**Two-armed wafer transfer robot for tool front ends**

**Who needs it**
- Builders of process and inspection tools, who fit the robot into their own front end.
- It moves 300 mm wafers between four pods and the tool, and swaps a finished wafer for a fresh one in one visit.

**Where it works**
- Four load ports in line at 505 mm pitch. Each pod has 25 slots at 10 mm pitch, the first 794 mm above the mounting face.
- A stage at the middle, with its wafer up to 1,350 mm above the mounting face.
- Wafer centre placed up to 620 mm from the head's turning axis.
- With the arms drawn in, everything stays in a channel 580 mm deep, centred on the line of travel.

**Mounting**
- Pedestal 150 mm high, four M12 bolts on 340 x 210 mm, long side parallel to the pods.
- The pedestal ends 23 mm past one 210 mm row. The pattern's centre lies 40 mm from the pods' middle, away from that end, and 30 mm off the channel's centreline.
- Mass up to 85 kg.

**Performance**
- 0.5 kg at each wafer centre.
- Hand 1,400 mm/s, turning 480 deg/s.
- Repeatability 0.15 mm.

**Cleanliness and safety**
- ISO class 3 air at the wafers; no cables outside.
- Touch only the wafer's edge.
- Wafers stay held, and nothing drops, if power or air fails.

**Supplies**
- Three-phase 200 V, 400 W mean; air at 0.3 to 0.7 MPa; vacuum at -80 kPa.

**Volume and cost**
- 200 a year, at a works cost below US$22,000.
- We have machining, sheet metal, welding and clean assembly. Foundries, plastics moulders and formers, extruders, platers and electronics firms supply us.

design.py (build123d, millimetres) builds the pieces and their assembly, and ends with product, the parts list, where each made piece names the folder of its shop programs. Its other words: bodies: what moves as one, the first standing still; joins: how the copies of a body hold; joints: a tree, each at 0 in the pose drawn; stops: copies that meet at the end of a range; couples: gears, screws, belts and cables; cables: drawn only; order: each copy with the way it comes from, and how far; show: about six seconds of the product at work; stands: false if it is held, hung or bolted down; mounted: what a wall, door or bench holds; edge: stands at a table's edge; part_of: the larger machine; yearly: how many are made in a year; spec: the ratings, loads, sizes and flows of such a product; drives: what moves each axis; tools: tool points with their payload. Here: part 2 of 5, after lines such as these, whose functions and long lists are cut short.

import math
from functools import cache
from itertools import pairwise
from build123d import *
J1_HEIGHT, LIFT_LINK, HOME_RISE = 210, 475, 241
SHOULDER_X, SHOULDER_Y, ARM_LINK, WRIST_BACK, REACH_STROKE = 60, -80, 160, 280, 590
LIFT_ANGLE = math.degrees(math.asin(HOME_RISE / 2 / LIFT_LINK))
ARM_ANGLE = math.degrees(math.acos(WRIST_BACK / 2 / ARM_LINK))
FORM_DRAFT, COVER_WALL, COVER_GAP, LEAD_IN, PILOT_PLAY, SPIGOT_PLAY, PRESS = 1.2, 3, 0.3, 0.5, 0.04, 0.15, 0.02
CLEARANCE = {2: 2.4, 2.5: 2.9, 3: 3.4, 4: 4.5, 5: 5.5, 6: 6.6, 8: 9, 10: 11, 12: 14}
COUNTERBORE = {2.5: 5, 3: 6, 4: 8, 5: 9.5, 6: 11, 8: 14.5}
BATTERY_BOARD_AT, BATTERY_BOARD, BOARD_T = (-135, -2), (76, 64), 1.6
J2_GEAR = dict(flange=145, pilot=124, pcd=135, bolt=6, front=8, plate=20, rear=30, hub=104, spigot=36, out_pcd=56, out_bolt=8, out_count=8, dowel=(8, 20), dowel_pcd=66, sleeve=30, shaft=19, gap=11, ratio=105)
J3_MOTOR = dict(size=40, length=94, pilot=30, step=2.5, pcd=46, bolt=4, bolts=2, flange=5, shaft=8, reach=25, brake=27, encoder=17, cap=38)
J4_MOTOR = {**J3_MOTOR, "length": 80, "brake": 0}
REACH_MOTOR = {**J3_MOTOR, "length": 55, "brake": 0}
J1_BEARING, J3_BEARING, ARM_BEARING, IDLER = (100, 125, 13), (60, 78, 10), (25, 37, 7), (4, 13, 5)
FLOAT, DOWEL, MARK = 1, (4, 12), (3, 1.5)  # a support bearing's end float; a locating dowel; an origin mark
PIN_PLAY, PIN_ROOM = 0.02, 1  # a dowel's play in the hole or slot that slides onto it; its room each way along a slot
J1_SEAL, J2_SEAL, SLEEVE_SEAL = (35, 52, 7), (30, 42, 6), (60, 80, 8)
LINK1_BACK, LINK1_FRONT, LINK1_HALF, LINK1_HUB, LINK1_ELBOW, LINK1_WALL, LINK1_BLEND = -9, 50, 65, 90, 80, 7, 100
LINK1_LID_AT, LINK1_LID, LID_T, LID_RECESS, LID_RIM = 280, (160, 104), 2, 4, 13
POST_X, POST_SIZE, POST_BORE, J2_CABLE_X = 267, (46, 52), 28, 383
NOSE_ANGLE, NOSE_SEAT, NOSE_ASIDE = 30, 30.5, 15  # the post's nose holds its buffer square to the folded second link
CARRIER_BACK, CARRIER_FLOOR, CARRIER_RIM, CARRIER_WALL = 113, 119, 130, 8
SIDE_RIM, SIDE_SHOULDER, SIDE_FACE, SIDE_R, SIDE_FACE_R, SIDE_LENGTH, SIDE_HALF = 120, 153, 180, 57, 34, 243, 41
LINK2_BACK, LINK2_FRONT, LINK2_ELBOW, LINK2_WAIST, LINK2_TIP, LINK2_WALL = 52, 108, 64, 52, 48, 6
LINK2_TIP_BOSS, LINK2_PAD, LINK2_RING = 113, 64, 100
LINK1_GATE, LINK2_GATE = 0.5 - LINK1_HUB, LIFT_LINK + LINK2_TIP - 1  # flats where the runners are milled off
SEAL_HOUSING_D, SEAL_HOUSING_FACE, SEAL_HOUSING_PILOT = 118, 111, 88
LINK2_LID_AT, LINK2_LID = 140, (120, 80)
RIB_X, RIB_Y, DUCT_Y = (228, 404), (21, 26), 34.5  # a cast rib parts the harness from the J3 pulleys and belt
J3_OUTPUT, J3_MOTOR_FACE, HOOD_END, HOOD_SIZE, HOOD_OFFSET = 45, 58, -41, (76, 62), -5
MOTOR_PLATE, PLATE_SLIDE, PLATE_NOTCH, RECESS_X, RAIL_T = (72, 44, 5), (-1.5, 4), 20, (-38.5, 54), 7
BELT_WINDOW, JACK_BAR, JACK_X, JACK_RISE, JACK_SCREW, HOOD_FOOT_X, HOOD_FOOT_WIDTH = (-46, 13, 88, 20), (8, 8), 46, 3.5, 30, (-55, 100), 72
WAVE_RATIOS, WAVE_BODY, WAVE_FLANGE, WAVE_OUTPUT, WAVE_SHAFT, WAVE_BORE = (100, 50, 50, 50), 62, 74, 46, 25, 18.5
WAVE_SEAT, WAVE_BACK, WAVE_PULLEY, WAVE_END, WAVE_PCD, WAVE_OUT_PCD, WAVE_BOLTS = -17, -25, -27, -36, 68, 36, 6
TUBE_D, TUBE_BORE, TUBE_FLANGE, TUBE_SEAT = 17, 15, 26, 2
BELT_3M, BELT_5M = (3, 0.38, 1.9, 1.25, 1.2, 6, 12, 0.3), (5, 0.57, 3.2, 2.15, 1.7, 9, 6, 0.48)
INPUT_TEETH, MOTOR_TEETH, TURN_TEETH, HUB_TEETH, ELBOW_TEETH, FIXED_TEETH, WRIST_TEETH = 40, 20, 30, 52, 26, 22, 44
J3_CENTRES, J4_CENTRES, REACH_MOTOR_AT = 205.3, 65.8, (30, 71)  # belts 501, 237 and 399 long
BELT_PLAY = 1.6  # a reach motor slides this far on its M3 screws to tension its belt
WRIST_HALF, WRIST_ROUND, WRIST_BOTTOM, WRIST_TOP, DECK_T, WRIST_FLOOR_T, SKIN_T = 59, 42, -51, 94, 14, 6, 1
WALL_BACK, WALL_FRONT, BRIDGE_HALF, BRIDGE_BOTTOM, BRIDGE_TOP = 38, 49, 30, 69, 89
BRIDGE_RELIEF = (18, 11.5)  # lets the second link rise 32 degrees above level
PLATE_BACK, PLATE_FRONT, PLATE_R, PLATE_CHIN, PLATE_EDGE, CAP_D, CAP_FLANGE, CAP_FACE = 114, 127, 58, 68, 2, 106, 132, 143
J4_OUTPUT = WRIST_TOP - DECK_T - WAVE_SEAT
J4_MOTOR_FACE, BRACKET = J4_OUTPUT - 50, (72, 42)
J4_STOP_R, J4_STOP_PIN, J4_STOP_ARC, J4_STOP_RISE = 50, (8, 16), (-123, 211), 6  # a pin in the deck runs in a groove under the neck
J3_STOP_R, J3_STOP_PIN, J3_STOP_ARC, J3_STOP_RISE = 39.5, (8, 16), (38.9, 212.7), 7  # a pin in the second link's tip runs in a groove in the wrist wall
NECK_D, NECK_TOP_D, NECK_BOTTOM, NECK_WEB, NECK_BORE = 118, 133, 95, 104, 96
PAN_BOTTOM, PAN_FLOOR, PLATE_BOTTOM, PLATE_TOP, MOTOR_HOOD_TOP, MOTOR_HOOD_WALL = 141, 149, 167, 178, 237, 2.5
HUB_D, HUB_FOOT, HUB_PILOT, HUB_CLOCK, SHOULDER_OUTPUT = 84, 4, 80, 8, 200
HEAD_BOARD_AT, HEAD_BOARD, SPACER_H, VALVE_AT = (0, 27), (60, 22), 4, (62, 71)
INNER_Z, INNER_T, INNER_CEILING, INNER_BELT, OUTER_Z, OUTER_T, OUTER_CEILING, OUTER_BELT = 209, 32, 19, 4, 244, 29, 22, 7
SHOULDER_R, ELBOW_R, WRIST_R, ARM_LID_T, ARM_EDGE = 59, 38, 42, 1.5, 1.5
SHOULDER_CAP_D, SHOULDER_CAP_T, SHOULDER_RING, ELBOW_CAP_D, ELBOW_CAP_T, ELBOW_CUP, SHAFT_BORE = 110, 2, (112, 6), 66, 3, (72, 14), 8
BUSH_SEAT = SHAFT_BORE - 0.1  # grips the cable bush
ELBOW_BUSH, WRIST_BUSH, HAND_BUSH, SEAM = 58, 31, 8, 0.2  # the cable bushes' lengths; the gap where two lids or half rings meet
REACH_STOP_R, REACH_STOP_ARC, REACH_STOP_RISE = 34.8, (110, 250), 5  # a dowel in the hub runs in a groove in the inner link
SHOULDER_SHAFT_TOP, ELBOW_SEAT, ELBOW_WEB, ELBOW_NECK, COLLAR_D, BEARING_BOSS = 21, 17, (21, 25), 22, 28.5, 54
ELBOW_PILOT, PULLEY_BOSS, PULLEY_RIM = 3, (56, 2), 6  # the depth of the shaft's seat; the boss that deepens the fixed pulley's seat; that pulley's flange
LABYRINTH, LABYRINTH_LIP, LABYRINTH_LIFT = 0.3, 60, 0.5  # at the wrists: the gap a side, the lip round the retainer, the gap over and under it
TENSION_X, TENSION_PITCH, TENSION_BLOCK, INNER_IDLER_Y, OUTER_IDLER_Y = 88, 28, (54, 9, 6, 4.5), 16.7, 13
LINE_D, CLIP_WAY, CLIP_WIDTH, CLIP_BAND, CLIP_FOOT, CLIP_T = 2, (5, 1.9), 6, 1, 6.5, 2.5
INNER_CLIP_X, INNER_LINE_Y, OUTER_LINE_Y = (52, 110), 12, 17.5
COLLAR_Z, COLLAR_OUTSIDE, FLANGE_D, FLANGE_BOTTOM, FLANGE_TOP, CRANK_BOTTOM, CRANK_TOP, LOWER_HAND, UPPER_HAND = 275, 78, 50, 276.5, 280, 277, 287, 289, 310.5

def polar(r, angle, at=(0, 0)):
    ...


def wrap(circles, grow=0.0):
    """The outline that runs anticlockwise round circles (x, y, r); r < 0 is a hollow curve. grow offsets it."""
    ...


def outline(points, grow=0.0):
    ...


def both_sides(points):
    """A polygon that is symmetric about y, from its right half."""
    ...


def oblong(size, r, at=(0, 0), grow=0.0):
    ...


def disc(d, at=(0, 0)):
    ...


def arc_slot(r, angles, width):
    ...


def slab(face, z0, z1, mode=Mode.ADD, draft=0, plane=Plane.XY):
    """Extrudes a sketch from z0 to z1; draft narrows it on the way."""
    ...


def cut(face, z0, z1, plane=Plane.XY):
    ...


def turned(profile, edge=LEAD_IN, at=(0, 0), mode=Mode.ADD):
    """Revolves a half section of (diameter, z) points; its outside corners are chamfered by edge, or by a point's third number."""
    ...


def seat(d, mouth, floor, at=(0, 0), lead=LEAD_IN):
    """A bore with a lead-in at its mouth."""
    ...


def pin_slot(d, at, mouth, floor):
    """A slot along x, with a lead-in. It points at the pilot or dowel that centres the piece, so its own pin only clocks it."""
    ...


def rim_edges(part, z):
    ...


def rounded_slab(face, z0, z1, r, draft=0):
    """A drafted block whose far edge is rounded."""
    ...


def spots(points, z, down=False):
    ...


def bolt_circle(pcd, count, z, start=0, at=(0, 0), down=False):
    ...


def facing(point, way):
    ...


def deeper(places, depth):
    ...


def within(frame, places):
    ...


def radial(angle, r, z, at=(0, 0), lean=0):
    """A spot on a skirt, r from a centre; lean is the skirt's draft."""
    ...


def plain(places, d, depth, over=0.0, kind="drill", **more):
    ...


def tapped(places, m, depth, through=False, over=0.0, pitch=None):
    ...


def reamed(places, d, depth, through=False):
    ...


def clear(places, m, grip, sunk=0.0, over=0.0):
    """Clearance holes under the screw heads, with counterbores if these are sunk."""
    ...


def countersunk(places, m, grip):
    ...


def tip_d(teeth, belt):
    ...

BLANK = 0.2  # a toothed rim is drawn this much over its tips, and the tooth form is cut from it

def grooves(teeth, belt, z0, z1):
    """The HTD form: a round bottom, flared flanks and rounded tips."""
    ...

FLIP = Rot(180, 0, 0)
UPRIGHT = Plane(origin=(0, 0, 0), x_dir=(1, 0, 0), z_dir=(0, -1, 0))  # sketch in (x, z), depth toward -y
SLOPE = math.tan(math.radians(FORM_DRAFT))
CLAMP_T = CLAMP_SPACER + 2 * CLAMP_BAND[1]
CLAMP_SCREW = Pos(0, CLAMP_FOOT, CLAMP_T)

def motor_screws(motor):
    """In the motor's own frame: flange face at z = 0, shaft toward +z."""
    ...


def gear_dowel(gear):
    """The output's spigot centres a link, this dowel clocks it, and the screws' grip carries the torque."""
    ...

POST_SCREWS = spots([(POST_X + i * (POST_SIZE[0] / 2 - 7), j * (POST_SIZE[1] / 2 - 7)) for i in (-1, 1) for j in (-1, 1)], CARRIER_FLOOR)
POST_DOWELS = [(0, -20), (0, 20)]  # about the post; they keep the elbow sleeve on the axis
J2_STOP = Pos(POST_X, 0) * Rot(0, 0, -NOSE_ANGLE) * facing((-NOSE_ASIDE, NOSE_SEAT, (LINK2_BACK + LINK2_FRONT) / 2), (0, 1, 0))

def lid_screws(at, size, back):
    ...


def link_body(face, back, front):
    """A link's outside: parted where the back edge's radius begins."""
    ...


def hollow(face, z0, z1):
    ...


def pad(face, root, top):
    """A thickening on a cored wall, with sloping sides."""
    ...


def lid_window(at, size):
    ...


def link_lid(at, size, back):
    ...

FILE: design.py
def side_circles(r=SIDE_R, half=SIDE_HALF, length=SIDE_LENGTH):
    """The side cover's outline about J2."""
    corner, flank = 22, 500
    waist = half + 0.15 * (r - half) + flank
    return [(corner - length, corner - half, corner), (-150, -waist, -flank), (0, 0, r), (-150, waist, -flank), (corner - length, half - corner, corner)]


def side_screws():
    flank = side_circles()[3]
    z, inset = SIDE_RIM + 5, 5 * SLOPE
    return [radial(s * 38, SIDE_R - inset, z, lean=FORM_DRAFT) for s in (-1, 1)] + [
        facing((*polar(-flank[2], -s * 87, (flank[0], s * flank[1])), z), (*polar(-1, -s * 87), SLOPE)) for s in (-1, 1)]


SIDE_SCREWS, SLEEVE_SCREWS, SLEEVE_FLANGE = side_screws(), bolt_circle(74, 4, CARRIER_FLOOR + 4, 45), 84
CARRIER_CLAMP = Pos(-125, 0, CARRIER_FLOOR)


@cache
def side_cover_body(wall=0, past=0):
    shoulder = SIDE_SHOULDER - 0.25 * wall
    rim = Pos(0, 0, SIDE_RIM - past) * wrap(side_circles(), past * SLOPE - wall)
    low = (shoulder, SIDE_R, SIDE_HALF, SIDE_LENGTH, (SIDE_RIM - shoulder) * SLOPE - wall)
    high = (SIDE_FACE - wall, SIDE_FACE_R + 0.2 * wall, SIDE_FACE_R - 5, SIDE_LENGTH - 6 - 0.2 * wall, -0.62 * wall)
    bevel = [[a + share * (b - a) for a, b in zip(low, high)] for share in (0, 0.3, 0.6, 1)]
    with BuildPart() as body:
        loft([rim] + [Pos(0, 0, z) * wrap(side_circles(*sizes), grow) for z, *sizes, grow in bevel], ruled=True)
        fillet(rim_edges(body, SIDE_FACE - wall), 10 - wall)
    return body.part


@cache
def make_side_cover():
    with BuildPart() as cover:
        add(side_cover_body())
        add(side_cover_body(COVER_WALL, 4), mode=Mode.SUBTRACT)
        clear(SIDE_SCREWS, 3, COVER_WALL + 0.2, over=1)
    return cover.part


@cache
def make_side_carrier():
    inset, post = -COVER_WALL - COVER_GAP, (POST_X - LIFT_LINK, 0)
    with BuildPart() as carrier:
        slab(wrap(side_circles(), inset), CARRIER_BACK, CARRIER_RIM)
        cut(wrap(side_circles(), inset - CARRIER_WALL), CARRIER_FLOOR, CARRIER_RIM)
        seat(POST_BORE, CARRIER_FLOOR, CARRIER_BACK, post)
        seat(SLEEVE_SEAL[0] + PILOT_PLAY, CARRIER_FLOOR, CARRIER_BACK)
        clear(within(Pos(-LIFT_LINK, 0), POST_SCREWS), 5, CARRIER_FLOOR - CARRIER_BACK)
        reamed(within(Pos(*post), spots(POST_DOWELS, CARRIER_FLOOR)), DOWEL[0] + PIN_PLAY, CARRIER_FLOOR - CARRIER_BACK, True)
        tapped(deeper(SLEEVE_SCREWS, 4), 3, CARRIER_FLOOR - CARRIER_BACK, True)
        tapped(deeper([CARRIER_CLAMP * CLAMP_SCREW], CLAMP_T), 4, CARRIER_FLOOR - CARRIER_BACK, True)
        tapped(deeper(SIDE_SCREWS, COVER_WALL + 0.2), 3, CARRIER_WALL + 0.2, True, 0.3)
    return carrier.part


@cache
def make_cable_post():
    x, y, lean = POST_SIZE[0] / 2, POST_SIZE[1] / 2, math.radians(NOSE_ANGLE)
    heel, tip = (NOSE_SEAT - x * math.sin(lean)) / math.cos(lean), polar(NOSE_ASIDE + 17, 180 - NOSE_ANGLE, polar(NOSE_SEAT, 90 - NOSE_ANGLE))
    with BuildPart() as post:
        slab(outline([(-x, -y, 5), (x, -y, 5), (x, heel, 5), (*tip, 3), (-x, y, 5)]), LINK1_FRONT, CARRIER_BACK)
        seat(POST_BORE, CARRIER_BACK, LINK1_FRONT)
        clear(within(Pos(-POST_X, 0), deeper(POST_SCREWS, CARRIER_FLOOR - CARRIER_BACK)), 5, CARRIER_BACK - LINK1_FRONT)
        reamed(spots(POST_DOWELS, LINK1_FRONT, True), DOWEL[0] + PIN_PLAY, DOWEL[1] / 2 + 1)
        reamed(spots(POST_DOWELS, CARRIER_BACK), DOWEL[0] - PRESS, DOWEL[1] / 2)
        tapped([Pos(-POST_X, 0) * J2_STOP], 6, 8.5)
    return post.part


@cache
def make_elbow_sleeve():
    d, end = SLEEVE_SEAL[0], SEAL_HOUSING_FACE - SLEEVE_SEAL[2] - 3
    with BuildPart() as sleeve:
        turned([(d - 8, end, 1), (d, end, 1), (d, CARRIER_FLOOR), (SLEEVE_FLANGE, CARRIER_FLOOR), (SLEEVE_FLANGE, CARRIER_FLOOR + 4), (d - 8, CARRIER_FLOOR + 4, 1.5)])
        clear(SLEEVE_SCREWS, 3, 4)
    return sleeve.part


# ================================================================ second link, from J2 along x to J3
AT_J3, J3_MOTOR_X = (LIFT_LINK, 0), LIFT_LINK - J3_CENTRES
J2_OUTPUT_SCREWS = bolt_circle(J2_GEAR["out_pcd"], J2_GEAR["out_count"], LINK2_PAD, 22.5)
LINK2_LID_SCREWS = lid_screws(LINK2_LID_AT, LINK2_LID, LINK2_BACK)
WAVE_CASE_SCREWS = bolt_circle(WAVE_PCD, WAVE_BOLTS, WAVE_BACK, 30, down=True)  # in the reducer's frame: output face at z = 0
J3_WAVE_AT = Pos(*AT_J3, J3_OUTPUT) * FLIP
J3_MOTOR_AT = Pos(J3_MOTOR_X, 0, J3_MOTOR_FACE) * Rot(0, 0, 180)
HOOD_X, J3_CABLE_X = J3_MOTOR_X + HOOD_OFFSET, J3_MOTOR_X - 31
HOOD_SCREWS = spots([(x - HOOD_OFFSET, j * y) for x, y in ((HOOD_FOOT_X[0] + 6, 20), (JACK_X, HOOD_FOOT_WIDTH / 2 - 6), (HOOD_FOOT_X[1] - 6, 12)) for j in (-1, 1)], LINK2_BACK - COVER_WALL, True)
J3_PLATE_AT, RECESS_FLOOR, RAIL_Y = Pos(J3_MOTOR_X, 0), J3_MOTOR_FACE + MOTOR_PLATE[2], MOTOR_PLATE[1] / 2 - 4.5
MOTOR_PLATE_SCREWS = spots([(i * (MOTOR_PLATE[0] / 2 - 8), j * RAIL_Y) for i in (-1, 1) for j in (-1, 1)], J3_MOTOR_FACE, True)
JACK_BAR_SCREWS = spots([(JACK_X, j * RAIL_Y) for j in (-1, 1)], RECESS_FLOOR - JACK_BAR[1], True)
JACK = facing((PLATE_NOTCH + JACK_SCREW, 0, RECESS_FLOOR - JACK_RISE), (1, 0, 0))
TIP_BOSS_D, J3_SEAT_D, J3_SEAT_FLOOR = 86, J3_BEARING[1] + PRESS, LINK2_TIP_BOSS - J3_BEARING[2] - FLOAT  # the outer ring slides
J2_MARK, J3_MARK = radial(2 * LIFT_ANGLE - 180, LINK2_ELBOW, 62), spots([polar(PLATE_R, LIFT_ANGLE - 180, AT_J3)], LINK2_FRONT)  # they face their mates at home
SEAL_HOUSING_SCREWS = bolt_circle(102, 6, SEAL_HOUSING_FACE)
LINK2_CLAMP = Pos(LINK2_LID_AT, 0, LINK2_RING - 4) * FLIP
J3_STOP = spots([(LIFT_LINK + J3_STOP_R, 0)], LINK2_BACK, True)


def link2_circles():
    waist, r = 220, 1000
    return [(0, 0, LINK2_ELBOW), (waist, -LINK2_WAIST - r, -r), (*AT_J3, LINK2_TIP), (waist, LINK2_WAIST + r, -r)]


@cache
def link2_outside():
    with BuildPart() as body:
        add(link_body(wrap(link2_circles(), 0.4), LINK2_BACK, LINK2_FRONT))
        slab(disc(TIP_BOSS_D, AT_J3), LINK2_FRONT - 1, LINK2_TIP_BOSS, draft=2)
    return body.part


@cache
def link2_room():
    low, high = LINK2_BACK + LINK2_WALL, LINK2_FRONT - LINK2_WALL
    with BuildPart() as room:
        add(hollow(wrap(link2_circles(), -LINK2_WALL), low, high))
        pad(disc(84), low - 1, LINK2_PAD)
        pad(disc(140), high + 1, LINK2_RING)
        pad(disc(92, AT_J3), low - 1, J3_OUTPUT - WAVE_SEAT)
        pad(disc(92, AT_J3), high + 1, LINK2_RING)
        pad(oblong((LINK2_LID[0], 2 * LINK2_ELBOW), 10, (LINK2_LID_AT, 0)), low - 1, LINK2_BACK + 11)
        pad(oblong((RECESS_X[1] - RECESS_X[0], MOTOR_PLATE[1] + 4), 8, (J3_MOTOR_X + sum(RECESS_X) / 2, 0)), low - 1, RECESS_FLOOR + RAIL_T)
        pad(oblong((14, 36), 6, (LINK2_LID_AT, -8)), high + 1, LINK2_CLAMP.position.Z)
        rib = oblong((RIB_X[1] - RIB_X[0], RIB_Y[1] - RIB_Y[0]), 2, (sum(RIB_X) / 2, sum(RIB_Y) / 2))
        cut(rib, low, high)
        pad(rib, low - 1, low + 2)
        pad(rib, high + 1, high - 2)
        slab(lid_window(LINK2_LID_AT, LINK2_LID), LINK2_BACK - 1, low + 8)
    return room.part


def j3_motor_recess(grow=0.0):
    return oblong((RECESS_X[1] - RECESS_X[0], MOTOR_PLATE[1] + 0.3), 4.5, (J3_MOTOR_X + sum(RECESS_X) / 2, 0), grow)


def belt_window(grow=0.0):
    """Narrow between the plate's rails, wide over the spans."""
    start, narrow, end, wide = BELT_WINDOW
    half = [(start, -narrow, 8), (RECESS_X[1], -narrow, 2), (RECESS_X[1] + 8, -wide, 8), (end, -wide, 8)]
    return J3_PLATE_AT * outline(half + [(x, -y, r) for x, y, r in reversed(half)], grow)


@cache
def make_second_link():
    wave_seat = J3_OUTPUT - WAVE_SEAT
    with BuildPart() as link:
        add(link2_outside())
        add(link2_room(), mode=Mode.SUBTRACT)
        split(bisect_by=Plane.YZ.offset(LINK2_GATE), keep=Keep.BOTTOM)
        seat(J2_GEAR["spigot"] + PILOT_PLAY, LINK2_BACK, LINK2_PAD)
        seat(SEAL_HOUSING_PILOT + PILOT_PLAY, LINK2_FRONT, LINK2_RING)
        seat(J3_SEAT_D, LINK2_TIP_BOSS, J3_SEAT_FLOOR, AT_J3)
        cut(disc(WAVE_FLANGE + 1, AT_J3), LINK2_TIP_BOSS, LINK2_RING)
        seat(WAVE_BODY + PILOT_PLAY, wave_seat, LINK2_BACK, AT_J3)
        cut(j3_motor_recess(), LINK2_BACK, RECESS_FLOOR)
        cut(belt_window(), LINK2_BACK, RECESS_FLOOR + RAIL_T)
        cut(oblong(LINK2_LID, 8, (LINK2_LID_AT, 0), 0.5), LINK2_BACK, LINK2_BACK + LID_RECESS)
        clear(J2_OUTPUT_SCREWS, 8, LINK2_PAD - LINK2_BACK)
        pin_slot(J2_GEAR["dowel"][0], gear_dowel(J2_GEAR), LINK2_BACK, LINK2_PAD)
        plain([J2_MARK], *MARK, over=0.5, kind="counterbore")
        plain(J3_MARK, *MARK, kind="counterbore")
        reamed(J3_STOP, J3_STOP_PIN[0] - PRESS, J3_STOP_PIN[1] - J3_STOP_RISE)
        tapped(deeper(SEAL_HOUSING_SCREWS, SEAL_HOUSING_FACE - LINK2_FRONT), 3, LINK2_FRONT - LINK2_RING, True)
        tapped(within(J3_WAVE_AT, deeper(WAVE_CASE_SCREWS, WAVE_SEAT - WAVE_BACK)), 3, wave_seat - LINK2_BACK, True)
        tapped(within(J3_PLATE_AT, deeper(MOTOR_PLATE_SCREWS, MOTOR_PLATE[2]) + deeper(JACK_BAR_SCREWS, JACK_BAR[1])), 3, RAIL_T, True)
        tapped(within(Pos(HOOD_X, 0), deeper(HOOD_SCREWS, COVER_WALL)), 3, 7)
        tapped(deeper(LINK2_LID_SCREWS, LID_T), 3, 11 - LID_RECESS, True)
        tapped(deeper([LINK2_CLAMP * CLAMP_SCREW], CLAMP_T), 4, 8)
    return link.part


@cache
def make_seal_housing():
    seal, floor, face = SLEEVE_SEAL[1], SEAL_HOUSING_FACE - SLEEVE_SEAL[2], SEAL_HOUSING_FACE
    with BuildPart() as housing:
        turned([(seal - 6, floor - 2), (SEAL_HOUSING_PILOT, floor - 2), (SEAL_HOUSING_PILOT, LINK2_FRONT), (SEAL_HOUSING_D, LINK2_FRONT), (SEAL_HOUSING_D, face), (seal, face), (seal, floor), (seal - 6, floor)])
        countersunk(SEAL_HOUSING_SCREWS, 3, face - LINK2_FRONT)
    return housing.part


@cache
def make_second_link_lid():
    return link_lid(LINK2_LID_AT, LINK2_LID, LINK2_BACK)


@cache
def make_j3_motor_plate():
    """Slid toward J3, it lets the belt pass the pulley's flange. One notch passes the motor's cables, the other takes the jack screw."""
    (length, width, t), (tight, slack) = MOTOR_PLATE, PLATE_SLIDE
    with BuildPart() as plate:
        slab(oblong((length, width), 5), J3_MOTOR_FACE, RECESS_FLOOR)
        for s in (-1, 1):
            cut(oblong((length, 22), 4.5, (s * (PLATE_NOTCH + length / 2), 0)), J3_MOTOR_FACE, RECESS_FLOOR)
        seat(J3_MOTOR["pilot"] + PILOT_PLAY, J3_MOTOR_FACE, RECESS_FLOOR)
        for x, y, _ in (screw.position for screw in MOTOR_PLATE_SCREWS):
            cut(wrap([(x - slide, y, CLEARANCE[3] / 2) for slide in (slack, tight)]), J3_MOTOR_FACE, RECESS_FLOOR)
        tapped(within(J3_PLATE_AT.inverse() * J3_MOTOR_AT, deeper(motor_screws(J3_MOTOR), J3_MOTOR["flange"])), 3, t, True)
    return plate.part


@cache
def make_jack_bar():
    """Its set screw pushes the motor plate away from J3."""
    width, height = JACK_BAR
    with BuildPart() as bar:
        slab(oblong((width, MOTOR_PLATE[1]), 1, (JACK_X, 0)), RECESS_FLOOR - height, RECESS_FLOOR)
        clear(JACK_BAR_SCREWS, 3, height)
        tapped([facing((JACK_X + width / 2, 0, JACK.position.Z), (1, 0, 0))], 4, width, True)
    return bar.part


@cache
def motor_cover_body(wall=0, past=0):
    return rounded_slab(oblong(HOOD_SIZE, 12, grow=past * SLOPE - wall), LINK2_BACK + past, HOOD_END + wall, 9 - wall, FORM_DRAFT)


@cache
def make_j3_motor_cover():
    with BuildPart() as cover:
        add(motor_cover_body())
        slab(oblong((HOOD_FOOT_X[1] - HOOD_FOOT_X[0], HOOD_FOOT_WIDTH), 0, (sum(HOOD_FOOT_X) / 2 - HOOD_OFFSET, 0)), LINK2_BACK, LINK2_BACK - COVER_WALL)
        add(motor_cover_body(COVER_WALL, 4), mode=Mode.SUBTRACT)
        clear(HOOD_SCREWS, 3, COVER_WALL)
    return cover.part


# ================================================================ pieces that J3 to J6 share, in the reducer's frame
def output_screws(grip):
    return bolt_circle(WAVE_OUT_PCD, WAVE_BOLTS, grip, 30)


OUTPUT_PIN, PIN_D, PIN_LENGTH = (-WAVE_OUT_PCD / 2, 0), 3, 8
INPUT_BELT = WAVE_END + 3.5  # the middle of the belt
INPUT_SET_SCREW = facing((WAVE_SHAFT / 2 + 3.5, 0, INPUT_BELT), (1, 0, 0))


def output_face(frame, grip):
    """The holes by which a piece is pinned and bolted to a reducer's output. The pin is pressed into the piece and slides into the reducer, whose bearing takes no force from it."""
    clear(within(frame, output_screws(grip)), 4, grip)
    reamed(within(frame, spots([OUTPUT_PIN], 0, True)), PIN_D - PRESS, PIN_LENGTH / 2)


@cache
def make_cable_tube():
    top = TUBE_SEAT - 0.2  # the bolted faces meet before the flange is pinched
    with BuildPart() as tube:
        turned([(TUBE_BORE, WAVE_END - 2), (TUBE_D, WAVE_END - 2), (TUBE_D, -TUBE_SEAT), (TUBE_FLANGE - PILOT_PLAY, -TUBE_SEAT), (TUBE_FLANGE - PILOT_PLAY, top), (TUBE_BORE, top, 0.5)], 0.3)
    return tube.part


@cache
def make_input_pulley():
    tip, teeth, bore = tip_d(INPUT_TEETH, BELT_3M), WAVE_END + 7, WAVE_SHAFT + 0.02
    with BuildPart() as pulley:
        turned([(bore, WAVE_END), (tip + BLANK, WAVE_END, 0), (tip + BLANK, teeth), (41, teeth), (41, WAVE_PULLEY), (bore, WAVE_PULLEY)], 0.3)
        grooves(INPUT_TEETH, BELT_3M, WAVE_END, teeth)
        tapped([facing((tip / 2, 0, INPUT_BELT), (1, 0, 0))], 3, (tip - bore) / 2 + 0.3, True)
    return pulley.part


# ================================================================ wrist, about J3
# Wall, bridge, outer plate and cap lie in the links' plane; deck, floor and cover have z up.
WALL_WAVE_AT, J4_WAVE_AT = Pos(0, 0, J3_OUTPUT) * FLIP, Pos(0, 0, J4_OUTPUT)
ON_WALL = Rot(-90, 0, 0)  # brings a spot with z up into the links' plane
DECK_BOTTOM, WALL_BOTTOM, WALL_MIDDLE = WRIST_TOP - DECK_T, WRIST_BOTTOM + WRIST_FLOOR_T, -(WALL_BACK + WALL_FRONT) / 2
DECK_SCREWS = spots([(x, WALL_MIDDLE) for x in (-44, -22, 22, 44)], WRIST_TOP - 4.2)
WRIST_FLOOR_SCREWS = spots([(x, WALL_MIDDLE) for x in (-44, 44)], WRIST_BOTTOM, True)
SKIN_ROWS = [(-41, WRIST_TOP - 6), (32, WRIST_TOP - 6), (-25, WRIST_BOTTOM + 3)]
SKIN_SCREWS = [facing((s * (WRIST_HALF + SKIN_T), y, z), (s, 0, 0)) for y, z in SKIN_ROWS for s in (-1, 1)]
BRIDGE_BOLTS = spots([(x, BRIDGE_BOTTOM + 6) for x in (-9, 9)], PLATE_BACK - 6)
BRIDGE_DOWELS = [(x, BRIDGE_BOTTOM + 7) for x in (-15.5, 15.5)]
WRIST_CLAMP = Pos(24, 0, WALL_BACK) * FLIP
J4_STOP = spots([(0, J4_STOP_R)], WRIST_TOP)
J4_MARK_ANGLE, DECK_JIG_HOLE = 33, spots([(0, 75)], WRIST_TOP)  # the marks on deck and neck face each other at home; the hole holds the head's transport bracket
BRIDGE_LID_SCREWS = [facing((x, WRIST_TOP - 3.2, z), (0, 1, 0)) for z in (66, (PLATE_BACK + PLATE_FRONT) / 2) for x in (-21, 0, 21)]
PLATE_SCREW = spots([(-20, 75)], PLATE_FRONT - 4.2)
CAP_SCREWS, CAP_PILOT, CAP_SEAT, CAP_GROOVE = bolt_circle(94, 8, CAP_FLANGE), 74, PLATE_FRONT + 2, PLATE_FRONT - 3.5
CAP_FACE_SCREWS = spots([polar(27, 45 + 90 * k + a) for k in range(4) for a in (-24, -8, 8, 24)], CAP_FACE - 3.5)
J4_MOTOR_AT = Pos(0, J4_CENTRES, J4_MOTOR_FACE) * Rot(0, 0, -90)
BRACKET_SCREWS = spots([(x, J4_CENTRES) for x in (7 - BRACKET[0] / 2, BRACKET[0] / 2 - 7)], J4_MOTOR_FACE, True)


def wrist_plan(grow=0.0):
    return wrap([(1 - WRIST_HALF, 1 - WALL_FRONT, 1), (WRIST_HALF - 1, 1 - WALL_FRONT, 1), (0, WRIST_ROUND, WRIST_HALF)], grow)


@cache
def make_wrist_wall():
    with BuildPart() as wall:
        slab(oblong((2 * WRIST_HALF, DECK_BOTTOM - WALL_BOTTOM), 0, (0, (DECK_BOTTOM + WALL_BOTTOM) / 2)), WALL_BACK, WALL_FRONT)
        seat(WAVE_BODY + 4, WALL_FRONT, J3_OUTPUT)
        seat(TUBE_FLANGE, J3_OUTPUT, J3_OUTPUT - TUBE_SEAT)
        seat(TUBE_BORE + 1, WALL_BACK, J3_OUTPUT)
        cut(arc_slot(J3_STOP_R, J3_STOP_ARC, J3_STOP_PIN[0] + 1), WALL_FRONT, LINK2_BACK - J3_STOP_RISE - 1)
        output_face(WALL_WAVE_AT, J3_OUTPUT - WALL_BACK)
        tapped(within(ON_WALL, deeper(DECK_SCREWS, DECK_T - 4.2)), 4, 12)
        tapped(within(ON_WALL, deeper(WRIST_FLOOR_SCREWS, WRIST_FLOOR_T)), 4, 8)
        tapped(deeper(BRIDGE_BOLTS, PLATE_BACK - 6 - WALL_FRONT), 5, WALL_FRONT - WALL_BACK, True)
        reamed(spots(BRIDGE_DOWELS, WALL_FRONT), DOWEL[0] - PRESS, DOWEL[1] / 2)
        tapped(deeper([WRIST_CLAMP * CLAMP_SCREW], CLAMP_T), 4, J3_OUTPUT - WALL_BACK, True)
    return wall.part


@cache
def make_wrist_deck():
    with BuildPart() as deck:
        slab(wrist_plan(), DECK_BOTTOM, WRIST_TOP)
        seat(WAVE_BODY + PILOT_PLAY, DECK_BOTTOM, WRIST_TOP)
        clear(DECK_SCREWS, 4, DECK_T - 4.2, 4.2)
        reamed(J4_STOP, J4_STOP_PIN[0] - PRESS, J4_STOP_PIN[1] - J4_STOP_RISE)
        plain(spots([polar(NECK_D / 2 + MARK[0], J4_MARK_ANGLE)], WRIST_TOP), *MARK, kind="counterbore")
        tapped(DECK_JIG_HOLE, 4, 8)
        tapped(within(J4_WAVE_AT, deeper(WAVE_CASE_SCREWS, WAVE_SEAT - WAVE_BACK)), 3, 8)
        tapped(deeper(BRACKET_SCREWS, DECK_BOTTOM - J4_MOTOR_FACE), 4, 9)
        tapped(deeper(SKIN_SCREWS[:4], SKIN_T), 3, 6.5)
    return deck.part


@cache
def make_wrist_floor():
    with BuildPart() as floor:
        slab(wrist_plan(), WRIST_BOTTOM, WALL_BOTTOM)
        countersunk(WRIST_FLOOR_SCREWS, 4, WRIST_FLOOR_T)
        tapped(deeper(SKIN_SCREWS[4:], SKIN_T), 3, 6.5)
    return floor.part


@cache
def make_wrist_cover():
    with BuildPart() as cover:
        slab(wrist_plan(SKIN_T), WRIST_BOTTOM, WRIST_TOP - 1)
        cut(wrist_plan(), WRIST_BOTTOM, WRIST_TOP)
        split(bisect_by=UPRIGHT.offset(WALL_FRONT - 1), keep=Keep.BOTTOM)
        clear(SKIN_SCREWS, 3, SKIN_T)
    return cover.part


@cache
def make_j4_motor_bracket():
    floor, at = J4_MOTOR_FACE + 5, (0, J4_CENTRES)
    with BuildPart() as bracket:
        slab(oblong(BRACKET, 7, at), J4_MOTOR_FACE, DECK_BOTTOM)
        cut(oblong((BRACKET[0] - 28, 2 * BRACKET[1]), 0, at), floor, DECK_BOTTOM)
        seat(J4_MOTOR["pilot"] + PILOT_PLAY, J4_MOTOR_FACE, floor, at)
        plain(BRACKET_SCREWS, 5.5, DECK_BOTTOM - J4_MOTOR_FACE, through=True)  # play to tension the belt
        tapped(within(J4_MOTOR_AT, deeper(motor_screws(J4_MOTOR), J4_MOTOR["flange"])), 4, 5, True)
    return bracket.part


@cache
def make_bridge():
    with BuildPart() as bridge:
        slab(outline([(-BRIDGE_HALF, BRIDGE_BOTTOM, 0), (BRIDGE_HALF - BRIDGE_RELIEF[0], BRIDGE_BOTTOM, 0), (BRIDGE_HALF, BRIDGE_BOTTOM + BRIDGE_RELIEF[1], 0),
                      (BRIDGE_HALF, BRIDGE_TOP, 0), (-BRIDGE_HALF, BRIDGE_TOP, 0)]), WALL_FRONT, PLATE_BACK)
        clear(BRIDGE_BOLTS, 5, PLATE_BACK - 6 - WALL_FRONT, 6)
        reamed(spots(BRIDGE_DOWELS, WALL_FRONT, True), DOWEL[0] + PIN_PLAY, DOWEL[1] / 2 + 1)
        tapped(deeper(BRIDGE_LID_SCREWS[:3], WRIST_TOP - 3.2 - BRIDGE_TOP), 3, 7.5)
        tapped(deeper(PLATE_SCREW, PLATE_FRONT - 4.2 - PLATE_BACK), 4, 9)
    return bridge.part


@cache
def make_bridge_lid():
    with BuildPart() as lid:
        slab(outline(both_sides([(BRIDGE_HALF, WALL_FRONT, 0), (BRIDGE_HALF, PLATE_FRONT, 2)])), -BRIDGE_TOP, -WRIST_TOP, plane=UPRIGHT)
        clear(BRIDGE_LID_SCREWS, 3, WRIST_TOP - 3.2 - BRIDGE_TOP, 3.2)
    return lid.part

@cache
def make_outer_plate():
    side = [(PLATE_R - 4, -35.5, 4), (0, 0, PLATE_R), (BRIDGE_HALF + 15, 58, -15), (BRIDGE_HALF, BRIDGE_TOP, 0)]
    with BuildPart() as plate:
        slab(wrap([(0, 0, PLATE_CHIN)] + both_sides(side)), PLATE_BACK, PLATE_FRONT)
        chamfer([edge for edge in rim_edges(plate, PLATE_FRONT) if (edge @ 0.5).Y < BRIDGE_TOP - 1], PLATE_EDGE)
        seat(CAP_PILOT + PILOT_PLAY, PLATE_FRONT, PLATE_BACK)
        tapped(deeper(CAP_SCREWS, CAP_FLANGE - PLATE_FRONT), 4, 9)
        clear(PLATE_SCREW, 4, PLATE_FRONT - 4.2 - PLATE_BACK, 4.2)
        tapped(deeper(BRIDGE_LID_SCREWS[3:], WRIST_TOP - 3.2 - BRIDGE_TOP), 3, 7.5)
        plain([radial(0, PLATE_R, (PLATE_BACK + PLATE_FRONT) / 2)], *MARK, over=0.5, kind="counterbore")
    return plate.part


@cache
def make_j3_cap():
    nose, root = PLATE_FRONT - 7, CAP_PILOT - 2.4
    with BuildPart() as cap:
        turned([(0, CAP_SEAT), (64 + PILOT_PLAY, CAP_SEAT), (64 + PILOT_PLAY, nose), (CAP_PILOT, nose), (CAP_PILOT, CAP_GROOVE - 1, 0), (root, CAP_GROOVE - 1), (root, CAP_GROOVE + 1), (CAP_PILOT, CAP_GROOVE + 1, 0),
                (CAP_PILOT, PLATE_FRONT), (CAP_D, PLATE_FRONT), (CAP_D, CAP_FLANGE, 1), (83, CAP_FLANGE), (74, CAP_FACE - 2), (68, CAP_FACE), (0, CAP_FACE)])
        clear(CAP_SCREWS, 4, CAP_FLANGE - PLATE_FRONT)
        clear(CAP_FACE_SCREWS, 3, CAP_FACE - 3.5 - CAP_SEAT, 3.5)
        tapped(spots([(0, 0)], CAP_FACE), 5, 8)  # for a puller
    return cap.part


@cache
def make_j3_trunnion():
    nose = LINK2_TIP_BOSS - J3_BEARING[2]
    with BuildPart() as trunnion:
        turned([(54, nose), (J3_BEARING[0] + PRESS, nose), (J3_BEARING[0] + PRESS, LINK2_TIP_BOSS), (64, LINK2_TIP_BOSS), (64, CAP_SEAT), (46, CAP_SEAT), (46, LINK2_TIP_BOSS), (54, LINK2_TIP_BOSS - 4)])
        tapped(deeper(CAP_FACE_SCREWS, CAP_FACE - 3.5 - CAP_SEAT), 3, 7)
    return trunnion.part


# ================================================================ head, about J4; the hands point toward -y
SIDES = (1, -1)  # the arm of the lower hand, then that of the upper
SHOULDERS = [(s * SHOULDER_X, SHOULDER_Y) for s in SIDES]
HUBS = [Pos(*at) * Rot(0, 0, 90 - s * (90 + HUB_CLOCK)) for s, at in zip(SIDES, SHOULDERS)]
HUB_TOP = INNER_Z + INNER_BELT + 10
REACH_STOP = spots([(-REACH_STOP_R, 0)], HUB_TOP)
HUB_SCREWS, SHOULDER_WAVE_AT = bolt_circle(98, 4, PLATE_TOP + HUB_FOOT), Pos(0, 0, SHOULDER_OUTPUT)
REACH_MOTORS = [Pos(s * REACH_MOTOR_AT[0], REACH_MOTOR_AT[1], PLATE_TOP) * Rot(0, 0, -90) * FLIP for s in SIDES]
PAN_PLAN, PAN_RIM = [(54, -128, 10), (104, -90.5, 14), (94, -30, 60), (94, 124, 38)], PLATE_BOTTOM - 1
PAN_SCREWS = bolt_circle(114, 4, PAN_FLOOR - 3, 45)
PAN_DOWELS, HEAD_PLATE_DOWELS = [polar(57, a) for a in (0, 180)], [(s * 82, 60) for s in SIDES]  # they clock pan to neck and plate to pan
PLATE_DOWEL_FLOOR = PLATE_BOTTOM + DOWEL[1] / 2 + 1  # of the head plate's dowel hole and slot
HEAD_GROMMET = (10.5, 30, 33)  # it grips the harness, so that the head's turning doesn't reach the plugs
HEAD_PLATE_SCREWS = spots([(0, -105), (77, 15), (35, 111), (-35, 111), (-77, 15)], PLATE_TOP - 4.2)
MOTOR_HOOD_POSTS, MOTOR_HOOD_GRIP = [(0, -23), (65, 97), (-65, 97)], 29
MOTOR_HOOD_SCREWS = spots(MOTOR_HOOD_POSTS, PLATE_TOP + MOTOR_HOOD_GRIP)
HEAD_BOARD_HOLES = [(x, 0) for x in (-14, 14)]
HEAD_BOARD_SCREWS = within(Pos(*HEAD_BOARD_AT), spots(HEAD_BOARD_HOLES, PLATE_TOP + SPACER_H + BOARD_T))
VALVE_SIZE, VALVE_HOLES = (18, 34, 24), [(0, -12), (0, 12)]
VALVE_SCREWS = within(Pos(*VALVE_AT), spots(VALVE_HOLES, PLATE_TOP + VALVE_SIZE[2]))


def belt_way(side):
    return wrap([(side * SHOULDER_X, SHOULDER_Y, 24), (side * REACH_MOTOR_AT[0], REACH_MOTOR_AT[1], 13)])


def j4_stop_groove():
    return arc_slot(J4_STOP_R, J4_STOP_ARC, J4_STOP_PIN[0] + 1)


@cache
def make_neck():
    with BuildPart() as neck:
        turned([(TUBE_BORE + 1, J4_OUTPUT + TUBE_SEAT), (TUBE_FLANGE, J4_OUTPUT + TUBE_SEAT), (TUBE_FLANGE, J4_OUTPUT), (WAVE_BODY + 4, J4_OUTPUT), (WAVE_BODY + 4, NECK_BOTTOM), (NECK_D, NECK_BOTTOM),
                (NECK_D, PAN_BOTTOM - 21), (NECK_TOP_D, PAN_BOTTOM - 9), (NECK_TOP_D, PAN_BOTTOM), (NECK_BORE + SPIGOT_PLAY, PAN_BOTTOM), (NECK_BORE + SPIGOT_PLAY, NECK_WEB), (TUBE_BORE + 1, NECK_WEB)])
        cut(j4_stop_groove(), NECK_BOTTOM, NECK_BOTTOM + J4_STOP_RISE)
        output_face(J4_WAVE_AT, NECK_WEB - J4_OUTPUT)
        tapped(deeper(PAN_SCREWS, PAN_FLOOR - 3 - PAN_BOTTOM), 5, 9)
        reamed(spots(PAN_DOWELS, PAN_BOTTOM), DOWEL[0] - PRESS, DOWEL[1] / 2)
        plain([radial(J4_MARK_ANGLE, NECK_D / 2, NECK_BOTTOM + 4)], *MARK, over=0.5, kind="counterbore")
    return neck.part


@cache
def pan_flare():
    foot = [(37, -91, 6), (69, -67, 8), (67, -30, 90), (67, 97, 14)]
    with BuildPart() as flare:
        loft([Pos(0, 0, PAN_BOTTOM) * outline(both_sides(foot)), Pos(0, 0, PAN_RIM) * outline(both_sides(PAN_PLAN))], ruled=True)
    return flare.part


@cache
def make_head_pan():
    with BuildPart() as pan:
        add(pan_flare())
        slab(outline(both_sides(PAN_PLAN)), PAN_RIM, PLATE_BOTTOM)
        slab(disc(NECK_BORE), PAN_BOTTOM, PAN_BOTTOM - 2)
        cut(outline(both_sides([(44, -92, 7), (68, -74, 7), (68, 92, 14)])), PAN_FLOOR, PLATE_BOTTOM)
        for side, at in zip(SIDES, SHOULDERS):
            cut(belt_way(side), SHOULDER_OUTPUT + WAVE_END - 2, PLATE_BOTTOM)
            cut(disc(18, at), PAN_FLOOR + 7, PLATE_BOTTOM)
        seat(HEAD_GROMMET[1], PAN_FLOOR, PAN_BOTTOM - 2)
        clear(PAN_SCREWS, 5, PAN_FLOOR - 3 - PAN_BOTTOM, 3)
        reamed(spots(PAN_DOWELS[:1], PAN_BOTTOM, True), DOWEL[0] + PIN_PLAY, PAN_FLOOR - PAN_BOTTOM, True)
        pin_slot(DOWEL[0], PAN_DOWELS[1], PAN_BOTTOM, PAN_FLOOR)
        reamed(spots(HEAD_PLATE_DOWELS, PLATE_BOTTOM), DOWEL[0] - PRESS, DOWEL[1] / 2)
        tapped(deeper(HEAD_PLATE_SCREWS, PLATE_TOP - 4.2 - PLATE_BOTTOM), 4, 8.5)
    return pan.part


@cache
def make_head_plate():
    with BuildPart() as plate:
        slab(outline(both_sides([(58, -135, 14), (117, -91, 20), (98, -30, 90), (98, 128, 40)])), PLATE_BOTTOM, PLATE_TOP)
        for side, at in zip(SIDES, SHOULDERS):
            seat(HUB_PILOT + PILOT_PLAY, PLATE_TOP, PLATE_BOTTOM + 4, at)
            cut(belt_way(side), PLATE_BOTTOM, PLATE_BOTTOM + 7)
            seat(REACH_MOTOR["pilot"] + BELT_PLAY, PLATE_TOP, PLATE_BOTTOM, (side * REACH_MOTOR_AT[0], REACH_MOTOR_AT[1]))
        seat(26, PLATE_TOP, PLATE_BOTTOM)
        thick = PLATE_TOP - PLATE_BOTTOM
        for hub, motor in zip(HUBS, REACH_MOTORS):
            tapped(within(hub, deeper(HUB_SCREWS, HUB_FOOT)), 4, 7.5)
            tapped(within(motor, deeper(motor_screws(REACH_MOTOR), REACH_MOTOR["flange"])), 3, thick, True)
        clear(HEAD_PLATE_SCREWS, 4, thick - 4.2, 4.2)
        reamed(spots(HEAD_PLATE_DOWELS[:1], PLATE_BOTTOM, True), DOWEL[0] + PIN_PLAY, PLATE_DOWEL_FLOOR - PLATE_BOTTOM)
        pin_slot(DOWEL[0], HEAD_PLATE_DOWELS[1], PLATE_BOTTOM, PLATE_DOWEL_FLOOR)
        tapped(deeper(MOTOR_HOOD_SCREWS, MOTOR_HOOD_GRIP) + deeper(HEAD_BOARD_SCREWS, SPACER_H + BOARD_T) + deeper(VALVE_SCREWS, VALVE_SIZE[2]), 3, 7.5)
    return plate.part


@cache
def make_motor_hood():
    plan = both_sides([(18, -30, 10), (76, 52, 15), (76, 106, 20)])
    with BuildPart() as hood:
        slab(outline(plan), PLATE_TOP, MOTOR_HOOD_TOP)
        chamfer(rim_edges(hood, MOTOR_HOOD_TOP), ARM_EDGE)
        # the room leaves a post in the nose and in both back corners
        room = [(14, -18, 7), (73.5, 52.5, 12.5), (73.5, 90, 7), (58, 90, 3), (58, 103.5, 7)]
        cut(outline(both_sides([(23.5, -18, 7)] + room[1:])), PLATE_TOP, MOTOR_HOOD_TOP - MOTOR_HOOD_WALL)
        plain(spots(MOTOR_HOOD_POSTS, PLATE_TOP, True), CLEARANCE[3], MOTOR_HOOD_GRIP, through=True)
        plain(spots(MOTOR_HOOD_POSTS, MOTOR_HOOD_TOP), COUNTERBORE[3], MOTOR_HOOD_TOP - PLATE_TOP - MOTOR_HOOD_GRIP, kind="counterbore")
    return hood.part


@cache
def make_shoulder_hub():
    tip, teeth, top, wave_seat = tip_d(HUB_TEETH, BELT_5M) + BLANK, INNER_Z + INNER_BELT - 0.5, HUB_TOP, SHOULDER_OUTPUT + WAVE_SEAT
    with BuildPart() as hub:
        turned([(WAVE_FLANGE + 1, PLATE_TOP - 2), (HUB_PILOT, PLATE_TOP - 2), (HUB_PILOT, PLATE_TOP), (110, PLATE_TOP, 0), (110, PLATE_TOP + HUB_FOOT, 0), (HUB_D, PLATE_TOP + HUB_FOOT), (HUB_D, teeth, 0.3), (tip, teeth), (tip, top, 1),
                (WAVE_BODY + PILOT_PLAY, top), (WAVE_BODY + PILOT_PLAY, wave_seat), (WAVE_FLANGE + 1, wave_seat)])
        slab(Rot(0, 0, 45) * oblong((HUB_D + 1, HUB_D + 1), 14), PLATE_TOP - 2, top, Mode.INTERSECT)
        grooves(HUB_TEETH, BELT_5M, teeth, top)
        clear(HUB_SCREWS, 4, HUB_FOOT)
        reamed(REACH_STOP, DOWEL[0] - PRESS, DOWEL[1] - REACH_STOP_RISE)
        tapped(within(SHOULDER_WAVE_AT, deeper(WAVE_CASE_SCREWS, WAVE_SEAT - WAVE_BACK)), 3, 8)
    return hub.part


# ================================================================ arms: each link along x, its underside at z = 0
AT_TIP, ARM_STEP = (ARM_LINK, 0), OUTER_Z - INNER_Z
INNER_WAVE_AT = Pos(0, 0, SHOULDER_OUTPUT - INNER_Z)
SHOULDER_HEADS = INNER_T - SHOULDER_CAP_T - 4
SHOULDER_SCREWS = within(INNER_WAVE_AT, output_screws(SHOULDER_HEADS + INNER_Z - SHOULDER_OUTPUT))
SHOULDER_CAP_SCREWS = bolt_circle(98, 4, INNER_T, 45)
RING_HOLES, RING_HEADS = [polar(51, a) for a in (-70, 70)], 25  # in the half ring that faces the elbow; its screws are driven from under the shoulder cap
RING_HALVES = [Location(), Rot(0, 0, 180)]
RING_SCREWS = [half * place for half in RING_HALVES for place in spots(RING_HOLES, RING_HEADS)]
CUP_SCREWS = spots([polar(32.5, a) for a in (-90, 0, 90)], -6, True)  # this and the next two about the elbow
BOSS_TOP = INNER_T + PULLEY_BOSS[1]
FIXED_PULLEY_SCREWS = bolt_circle(46, 4, BOSS_TOP + 2.8, 45)
SHAFT_PCD, PULLEY_HEADS = 16, 3.2
PULLEY_FOOT, PULLEY_TOP, PULLEY_FLANGE = 2, 9.7, 1.7  # the elbow and wrist pulleys, from the belt's lower edge; a flange carries the belt
ELBOW_PULLEY_SCREWS = bolt_circle(SHAFT_PCD, 4, INNER_BELT - PULLEY_FOOT + PULLEY_HEADS, 45, down=True)
INNER_LID_SCREWS = spots([(x, s * y) for x, y in ((66, 45), (118, 38.5)) for s in SIDES], 0, True)
ELBOW_LID_SCREWS = spots([polar(34.7, a) for a in (105, 180, 255)], 0, True)
OUTER_LID_SCREWS = spots([(x, s * y) for x, y in ((38, 35.9), (88, 37.5), (140, 38.9)) for s in SIDES], 0, True)
ELBOW_TOP_SCREWS = bolt_circle(SHAFT_PCD, 4, ELBOW_WEB[1], 45)
ELBOW_PINS = [(0, s * SHAFT_PCD / 2) for s in SIDES]  # they clock the outer link and carry the drive's peak torque
ELBOW_CAP_SCREWS = bolt_circle(59, 4, OUTER_T + ELBOW_CAP_T, 45)
RETAINER_T, NIP = FLANGE_BOTTOM - LABYRINTH_LIFT - OUTER_Z - OUTER_T, 0.3  # a ring that clamps a pair of bearings stands this clear of the link
RETAINER_SCREWS = bolt_circle(46, 4, OUTER_T + RETAINER_T, 45)  # this and the next three about the wrist
WRIST_PULLEY_SCREWS = bolt_circle(SHAFT_PCD, 4, OUTER_BELT - PULLEY_FOOT + PULLEY_HEADS, 45, down=True)
HAND_SCREWS, HAND_PINS = [polar(19, 45 + 90 * k) for k in range(4)], [polar(19, a) for a in (90, 270)]
WRIST_SEAT = OUTER_T - 2 * ARM_BEARING[2]
# A tensioner's frame lies on the idler's axis, in the ceiling that it slides on.
INNER_TENSIONER = Pos(TENSION_X, -INNER_IDLER_Y, INNER_CEILING)
OUTER_TENSIONER = Pos(TENSION_X, -OUTER_IDLER_Y, OUTER_CEILING)
TENSION_CLAMP = spots([(s * (TENSION_BLOCK[0] / 2 - 5), 0) for s in SIDES], -TENSION_BLOCK[3], True)
IDLER_FOOT = -TENSION_BLOCK[3] - 0.5 - 2 * IDLER[2]
INNER_CLIPS, OUTER_CLIP = [Pos(x, INNER_LINE_Y, INNER_CEILING) for x in INNER_CLIP_X], Pos(TENSION_X, OUTER_LINE_Y, OUTER_CEILING)
CLIP_SCREW = spots([(0, -CLIP_FOOT)], -CLIP_T, True)


def tension_screws(length):
    return [facing((s * TENSION_PITCH / 2, -TENSION_BLOCK[1] - length, -TENSION_BLOCK[3] / 2), (0, -1, 0)) for s in SIDES]


def link_plan(r0, r1):
    return wrap([(0, 0, r0), (*AT_TIP, r1)])


def phasing_holes(screws, thickness):
    """Wide holes, in which a pulley turns 3.5 degrees each way to set the hand's path and heading."""
    plain(deeper(screws, -PULLEY_HEADS), 4, thickness, through=True)
    plain(deeper(screws, -PULLEY_HEADS), 6.5, PULLEY_HEADS, kind="counterbore")


def origin_marks(angle, at, z):
    """On both sides of an elbow; those of the two links stand in line at home."""
    plain([radial(s * angle, ELBOW_R, z, at) for s in SIDES], *MARK, over=0.5, kind="counterbore")


def arm_lid(r0, r1, keep):
    """One of a link's two lids. They meet on the joint's axis, so each comes in from its own side, after the belt has been meshed in the open."""
    slab(link_plan(r0, r1), 0, ARM_LID_T)
    split(bisect_by=Plane.YZ.offset(SEAM / 2 if keep == Keep.TOP else -SEAM / 2), keep=keep)


def tensioner_holes(frame, r0, r1):
    tapped(within(frame, deeper(TENSION_CLAMP, TENSION_BLOCK[3])), 3, 4.5)
    for place in within(frame, tension_screws(0)):
        flank = r0 + (r1 - r0) * place.position.X / ARM_LINK
        mouth = deeper([place], -flank - place.position.Y - 1)
        plain(mouth, 6.5, 2.5, kind="counterbore")
        tapped(deeper(mouth, 2.5), 4, flank - 1.5 + frame.position.Y - TENSION_BLOCK[1] - 1.5, True)


def clip_hole(frame):
    tapped(within(frame, deeper(CLIP_SCREW, CLIP_T)), 2.5, 4.5)


@cache
def make_shoulder_shaft():
    foot, top = SHOULDER_OUTPUT - INNER_Z, SHOULDER_SHAFT_TOP
    with BuildPart() as shaft:
        turned([(TUBE_BORE - 1, foot + TUBE_SEAT), (TUBE_FLANGE, foot + TUBE_SEAT), (TUBE_FLANGE, foot), (WAVE_OUTPUT, foot), (WAVE_OUTPUT, top), (TUBE_BORE - 1, top, 0)])
        cut(oblong((30, 9), 0, (15, 0)), top - 10, top)  # the hand's lines leave here
        output_face(INNER_WAVE_AT, top - foot)
    return shaft.part


@cache
def make_inner_link():
    with BuildPart() as link:
        slab(link_plan(SHOULDER_R, ELBOW_R), ARM_LID_T, INNER_T)
        chamfer(rim_edges(link, INNER_T), ARM_EDGE)
        slab(disc(PULLEY_BOSS[0], AT_TIP), INNER_T, BOSS_TOP)
        cut(link_plan(47, 28), ARM_LID_T, ELBOW_SEAT - 2)
        cut(wrap([(0, 0, 28), (52, -32, 9), (122, -23.3, 9), (122, 23.3, 9), (52, 32, 9)]), ARM_LID_T, INNER_CEILING)
        cut(arc_slot(REACH_STOP_R, REACH_STOP_ARC, DOWEL[0] + 1), ARM_LID_T, HUB_TOP - INNER_Z + REACH_STOP_RISE + 0.5)
        seat(WAVE_OUTPUT + PILOT_PLAY, INNER_CEILING, SHOULDER_SHAFT_TOP)
        cut(disc(SHOULDER_CAP_D + 0.4), INNER_T - SHOULDER_CAP_T, INNER_T)
        seat(ARM_BEARING[1], BOSS_TOP, ELBOW_SEAT, AT_TIP)
        cut(disc(ARM_BEARING[1] - 3, AT_TIP), ARM_LID_T, INNER_T)
        clear(SHOULDER_SCREWS, 4, SHOULDER_HEADS - SHOULDER_SHAFT_TOP, 4)
        tapped(deeper(SHOULDER_CAP_SCREWS, SHOULDER_CAP_T), 2.5, 5)
        clear(RING_SCREWS, 3, RING_HEADS - ARM_LID_T, INNER_T - SHOULDER_CAP_T - RING_HEADS)
        tapped(deeper(INNER_LID_SCREWS, ARM_LID_T) + within(Pos(*AT_TIP), deeper(CUP_SCREWS, 6 + ARM_LID_T)), 2.5, 6)
        tapped(within(Pos(*AT_TIP), deeper(FIXED_PULLEY_SCREWS, 2.8)), 3, 7)
        tensioner_holes(INNER_TENSIONER, SHOULDER_R, ELBOW_R)
        for clip in INNER_CLIPS:
            clip_hole(clip)
        origin_marks(90 - ARM_ANGLE, AT_TIP, INNER_T - 5)
    return link.part


@cache
def make_shoulder_lid():
    with BuildPart() as lid:
        arm_lid(SHOULDER_R, ELBOW_R, Keep.BOTTOM)
        cut(disc(HUB_D + 2), 0, ARM_LID_T)
        clear(deeper(RING_SCREWS[2:], RING_HEADS - ARM_LID_T), 3, ARM_LID_T)
    return lid.part


@cache
def make_inner_lid():
    with BuildPart() as lid:
        arm_lid(SHOULDER_R, ELBOW_R, Keep.TOP)
        cut(disc(HUB_D + 2), 0, ARM_LID_T)
        cut(disc(58, AT_TIP), 0, ARM_LID_T)
        clear(deeper(RING_SCREWS[:2], RING_HEADS - ARM_LID_T), 3, ARM_LID_T)
        clear(INNER_LID_SCREWS + within(Pos(*AT_TIP), deeper(CUP_SCREWS, 6)), 2.5, ARM_LID_T)
    return lid.part


@cache
def make_shoulder_ring():
    """One half of the ring; two close round the hub once the belt is on it."""
    d, t = SHOULDER_RING
    with BuildPart() as ring:
        slab(disc(d) - disc(HUB_D + 1), -t, 0)
        split(bisect_by=Plane.YZ.offset(SEAM / 2))
        tapped(spots(RING_HOLES, 0), 3, t, True)
    return ring.part


@cache
def make_shoulder_cap():
    with BuildPart() as cap:
        slab(disc(SHOULDER_CAP_D), INNER_T - SHOULDER_CAP_T, INNER_T)
        countersunk(SHOULDER_CAP_SCREWS, 2.5, SHOULDER_CAP_T)
    return cap.part


@cache
def make_elbow_cup():
    d, depth = ELBOW_CUP
    with BuildPart() as cup:
        turned([(0, -depth), (d - 10, -depth), (d, -5), (d, 0), (58, 0), (58, 2 - depth), (0, 2 - depth)])
        clear(CUP_SCREWS, 2.5, 6, depth - 6)
    return cup.part


@cache
def make_elbow_shaft():
    foot, collar, top = ELBOW_SEAT - 2, ELBOW_SEAT + 2 * ARM_BEARING[2], ARM_STEP + ELBOW_WEB[0]
    with BuildPart() as shaft:
        turned([(BUSH_SEAT, foot), (ARM_BEARING[0], foot), (ARM_BEARING[0], collar), (COLLAR_D, collar), (COLLAR_D, collar + 3), (ELBOW_NECK, collar + 3), (ELBOW_NECK, top), (BUSH_SEAT, top)], 0.3)
        tapped(bolt_circle(SHAFT_PCD, 4, foot, 45, down=True) + bolt_circle(SHAFT_PCD, 4, top, 45), 3, 8.5)
        reamed(spots(ELBOW_PINS, top), PIN_D - PRESS, PIN_LENGTH / 2)
    return shaft.part


@cache
def make_elbow_pulley():
    tip, foot, top, floor = tip_d(ELBOW_TEETH, BELT_5M) + BLANK, INNER_BELT - PULLEY_FOOT, INNER_BELT + PULLEY_TOP, ELBOW_SEAT - 2.5
    teeth = foot + PULLEY_FLANGE
    with BuildPart() as pulley:
        turned([(SHAFT_BORE, foot), (45, foot), (45, teeth), (tip, teeth), (tip, top, 0.6), (COLLAR_D, top), (COLLAR_D, ELBOW_SEAT), (ARM_BEARING[0] + 0.02, ELBOW_SEAT), (ARM_BEARING[0] + 0.02, floor), (SHAFT_BORE, floor)], 0.3)
        grooves(ELBOW_TEETH, BELT_5M, teeth, top)
        phasing_holes(ELBOW_PULLEY_SCREWS, floor - foot)
    return pulley.part


@cache
def make_fixed_pulley():
    tip, teeth, flange, nose = tip_d(FIXED_TEETH, BELT_5M) + BLANK, ARM_STEP + OUTER_BELT - 0.5, BOSS_TOP + PULLEY_RIM, ELBOW_SEAT + 2 * ARM_BEARING[2]
    under = BOSS_TOP + NIP
    with BuildPart() as pulley:
        turned([(33, nose), (ARM_BEARING[1] - PILOT_PLAY, nose), (ARM_BEARING[1] - PILOT_PLAY, under), (PULLEY_BOSS[0], under), (PULLEY_BOSS[0], flange), (38, flange), (38, teeth), (tip, teeth),
                (tip, teeth + 10.5, 1), (ELBOW_NECK + 1, teeth + 10.5), (ELBOW_NECK + 1, nose + 4), (33, nose + 4)], 0.3)
        grooves(FIXED_TEETH, BELT_5M, teeth, teeth + 10.5)
        clear(FIXED_PULLEY_SCREWS, 3, 2.8, 3.2)
    return pulley.part
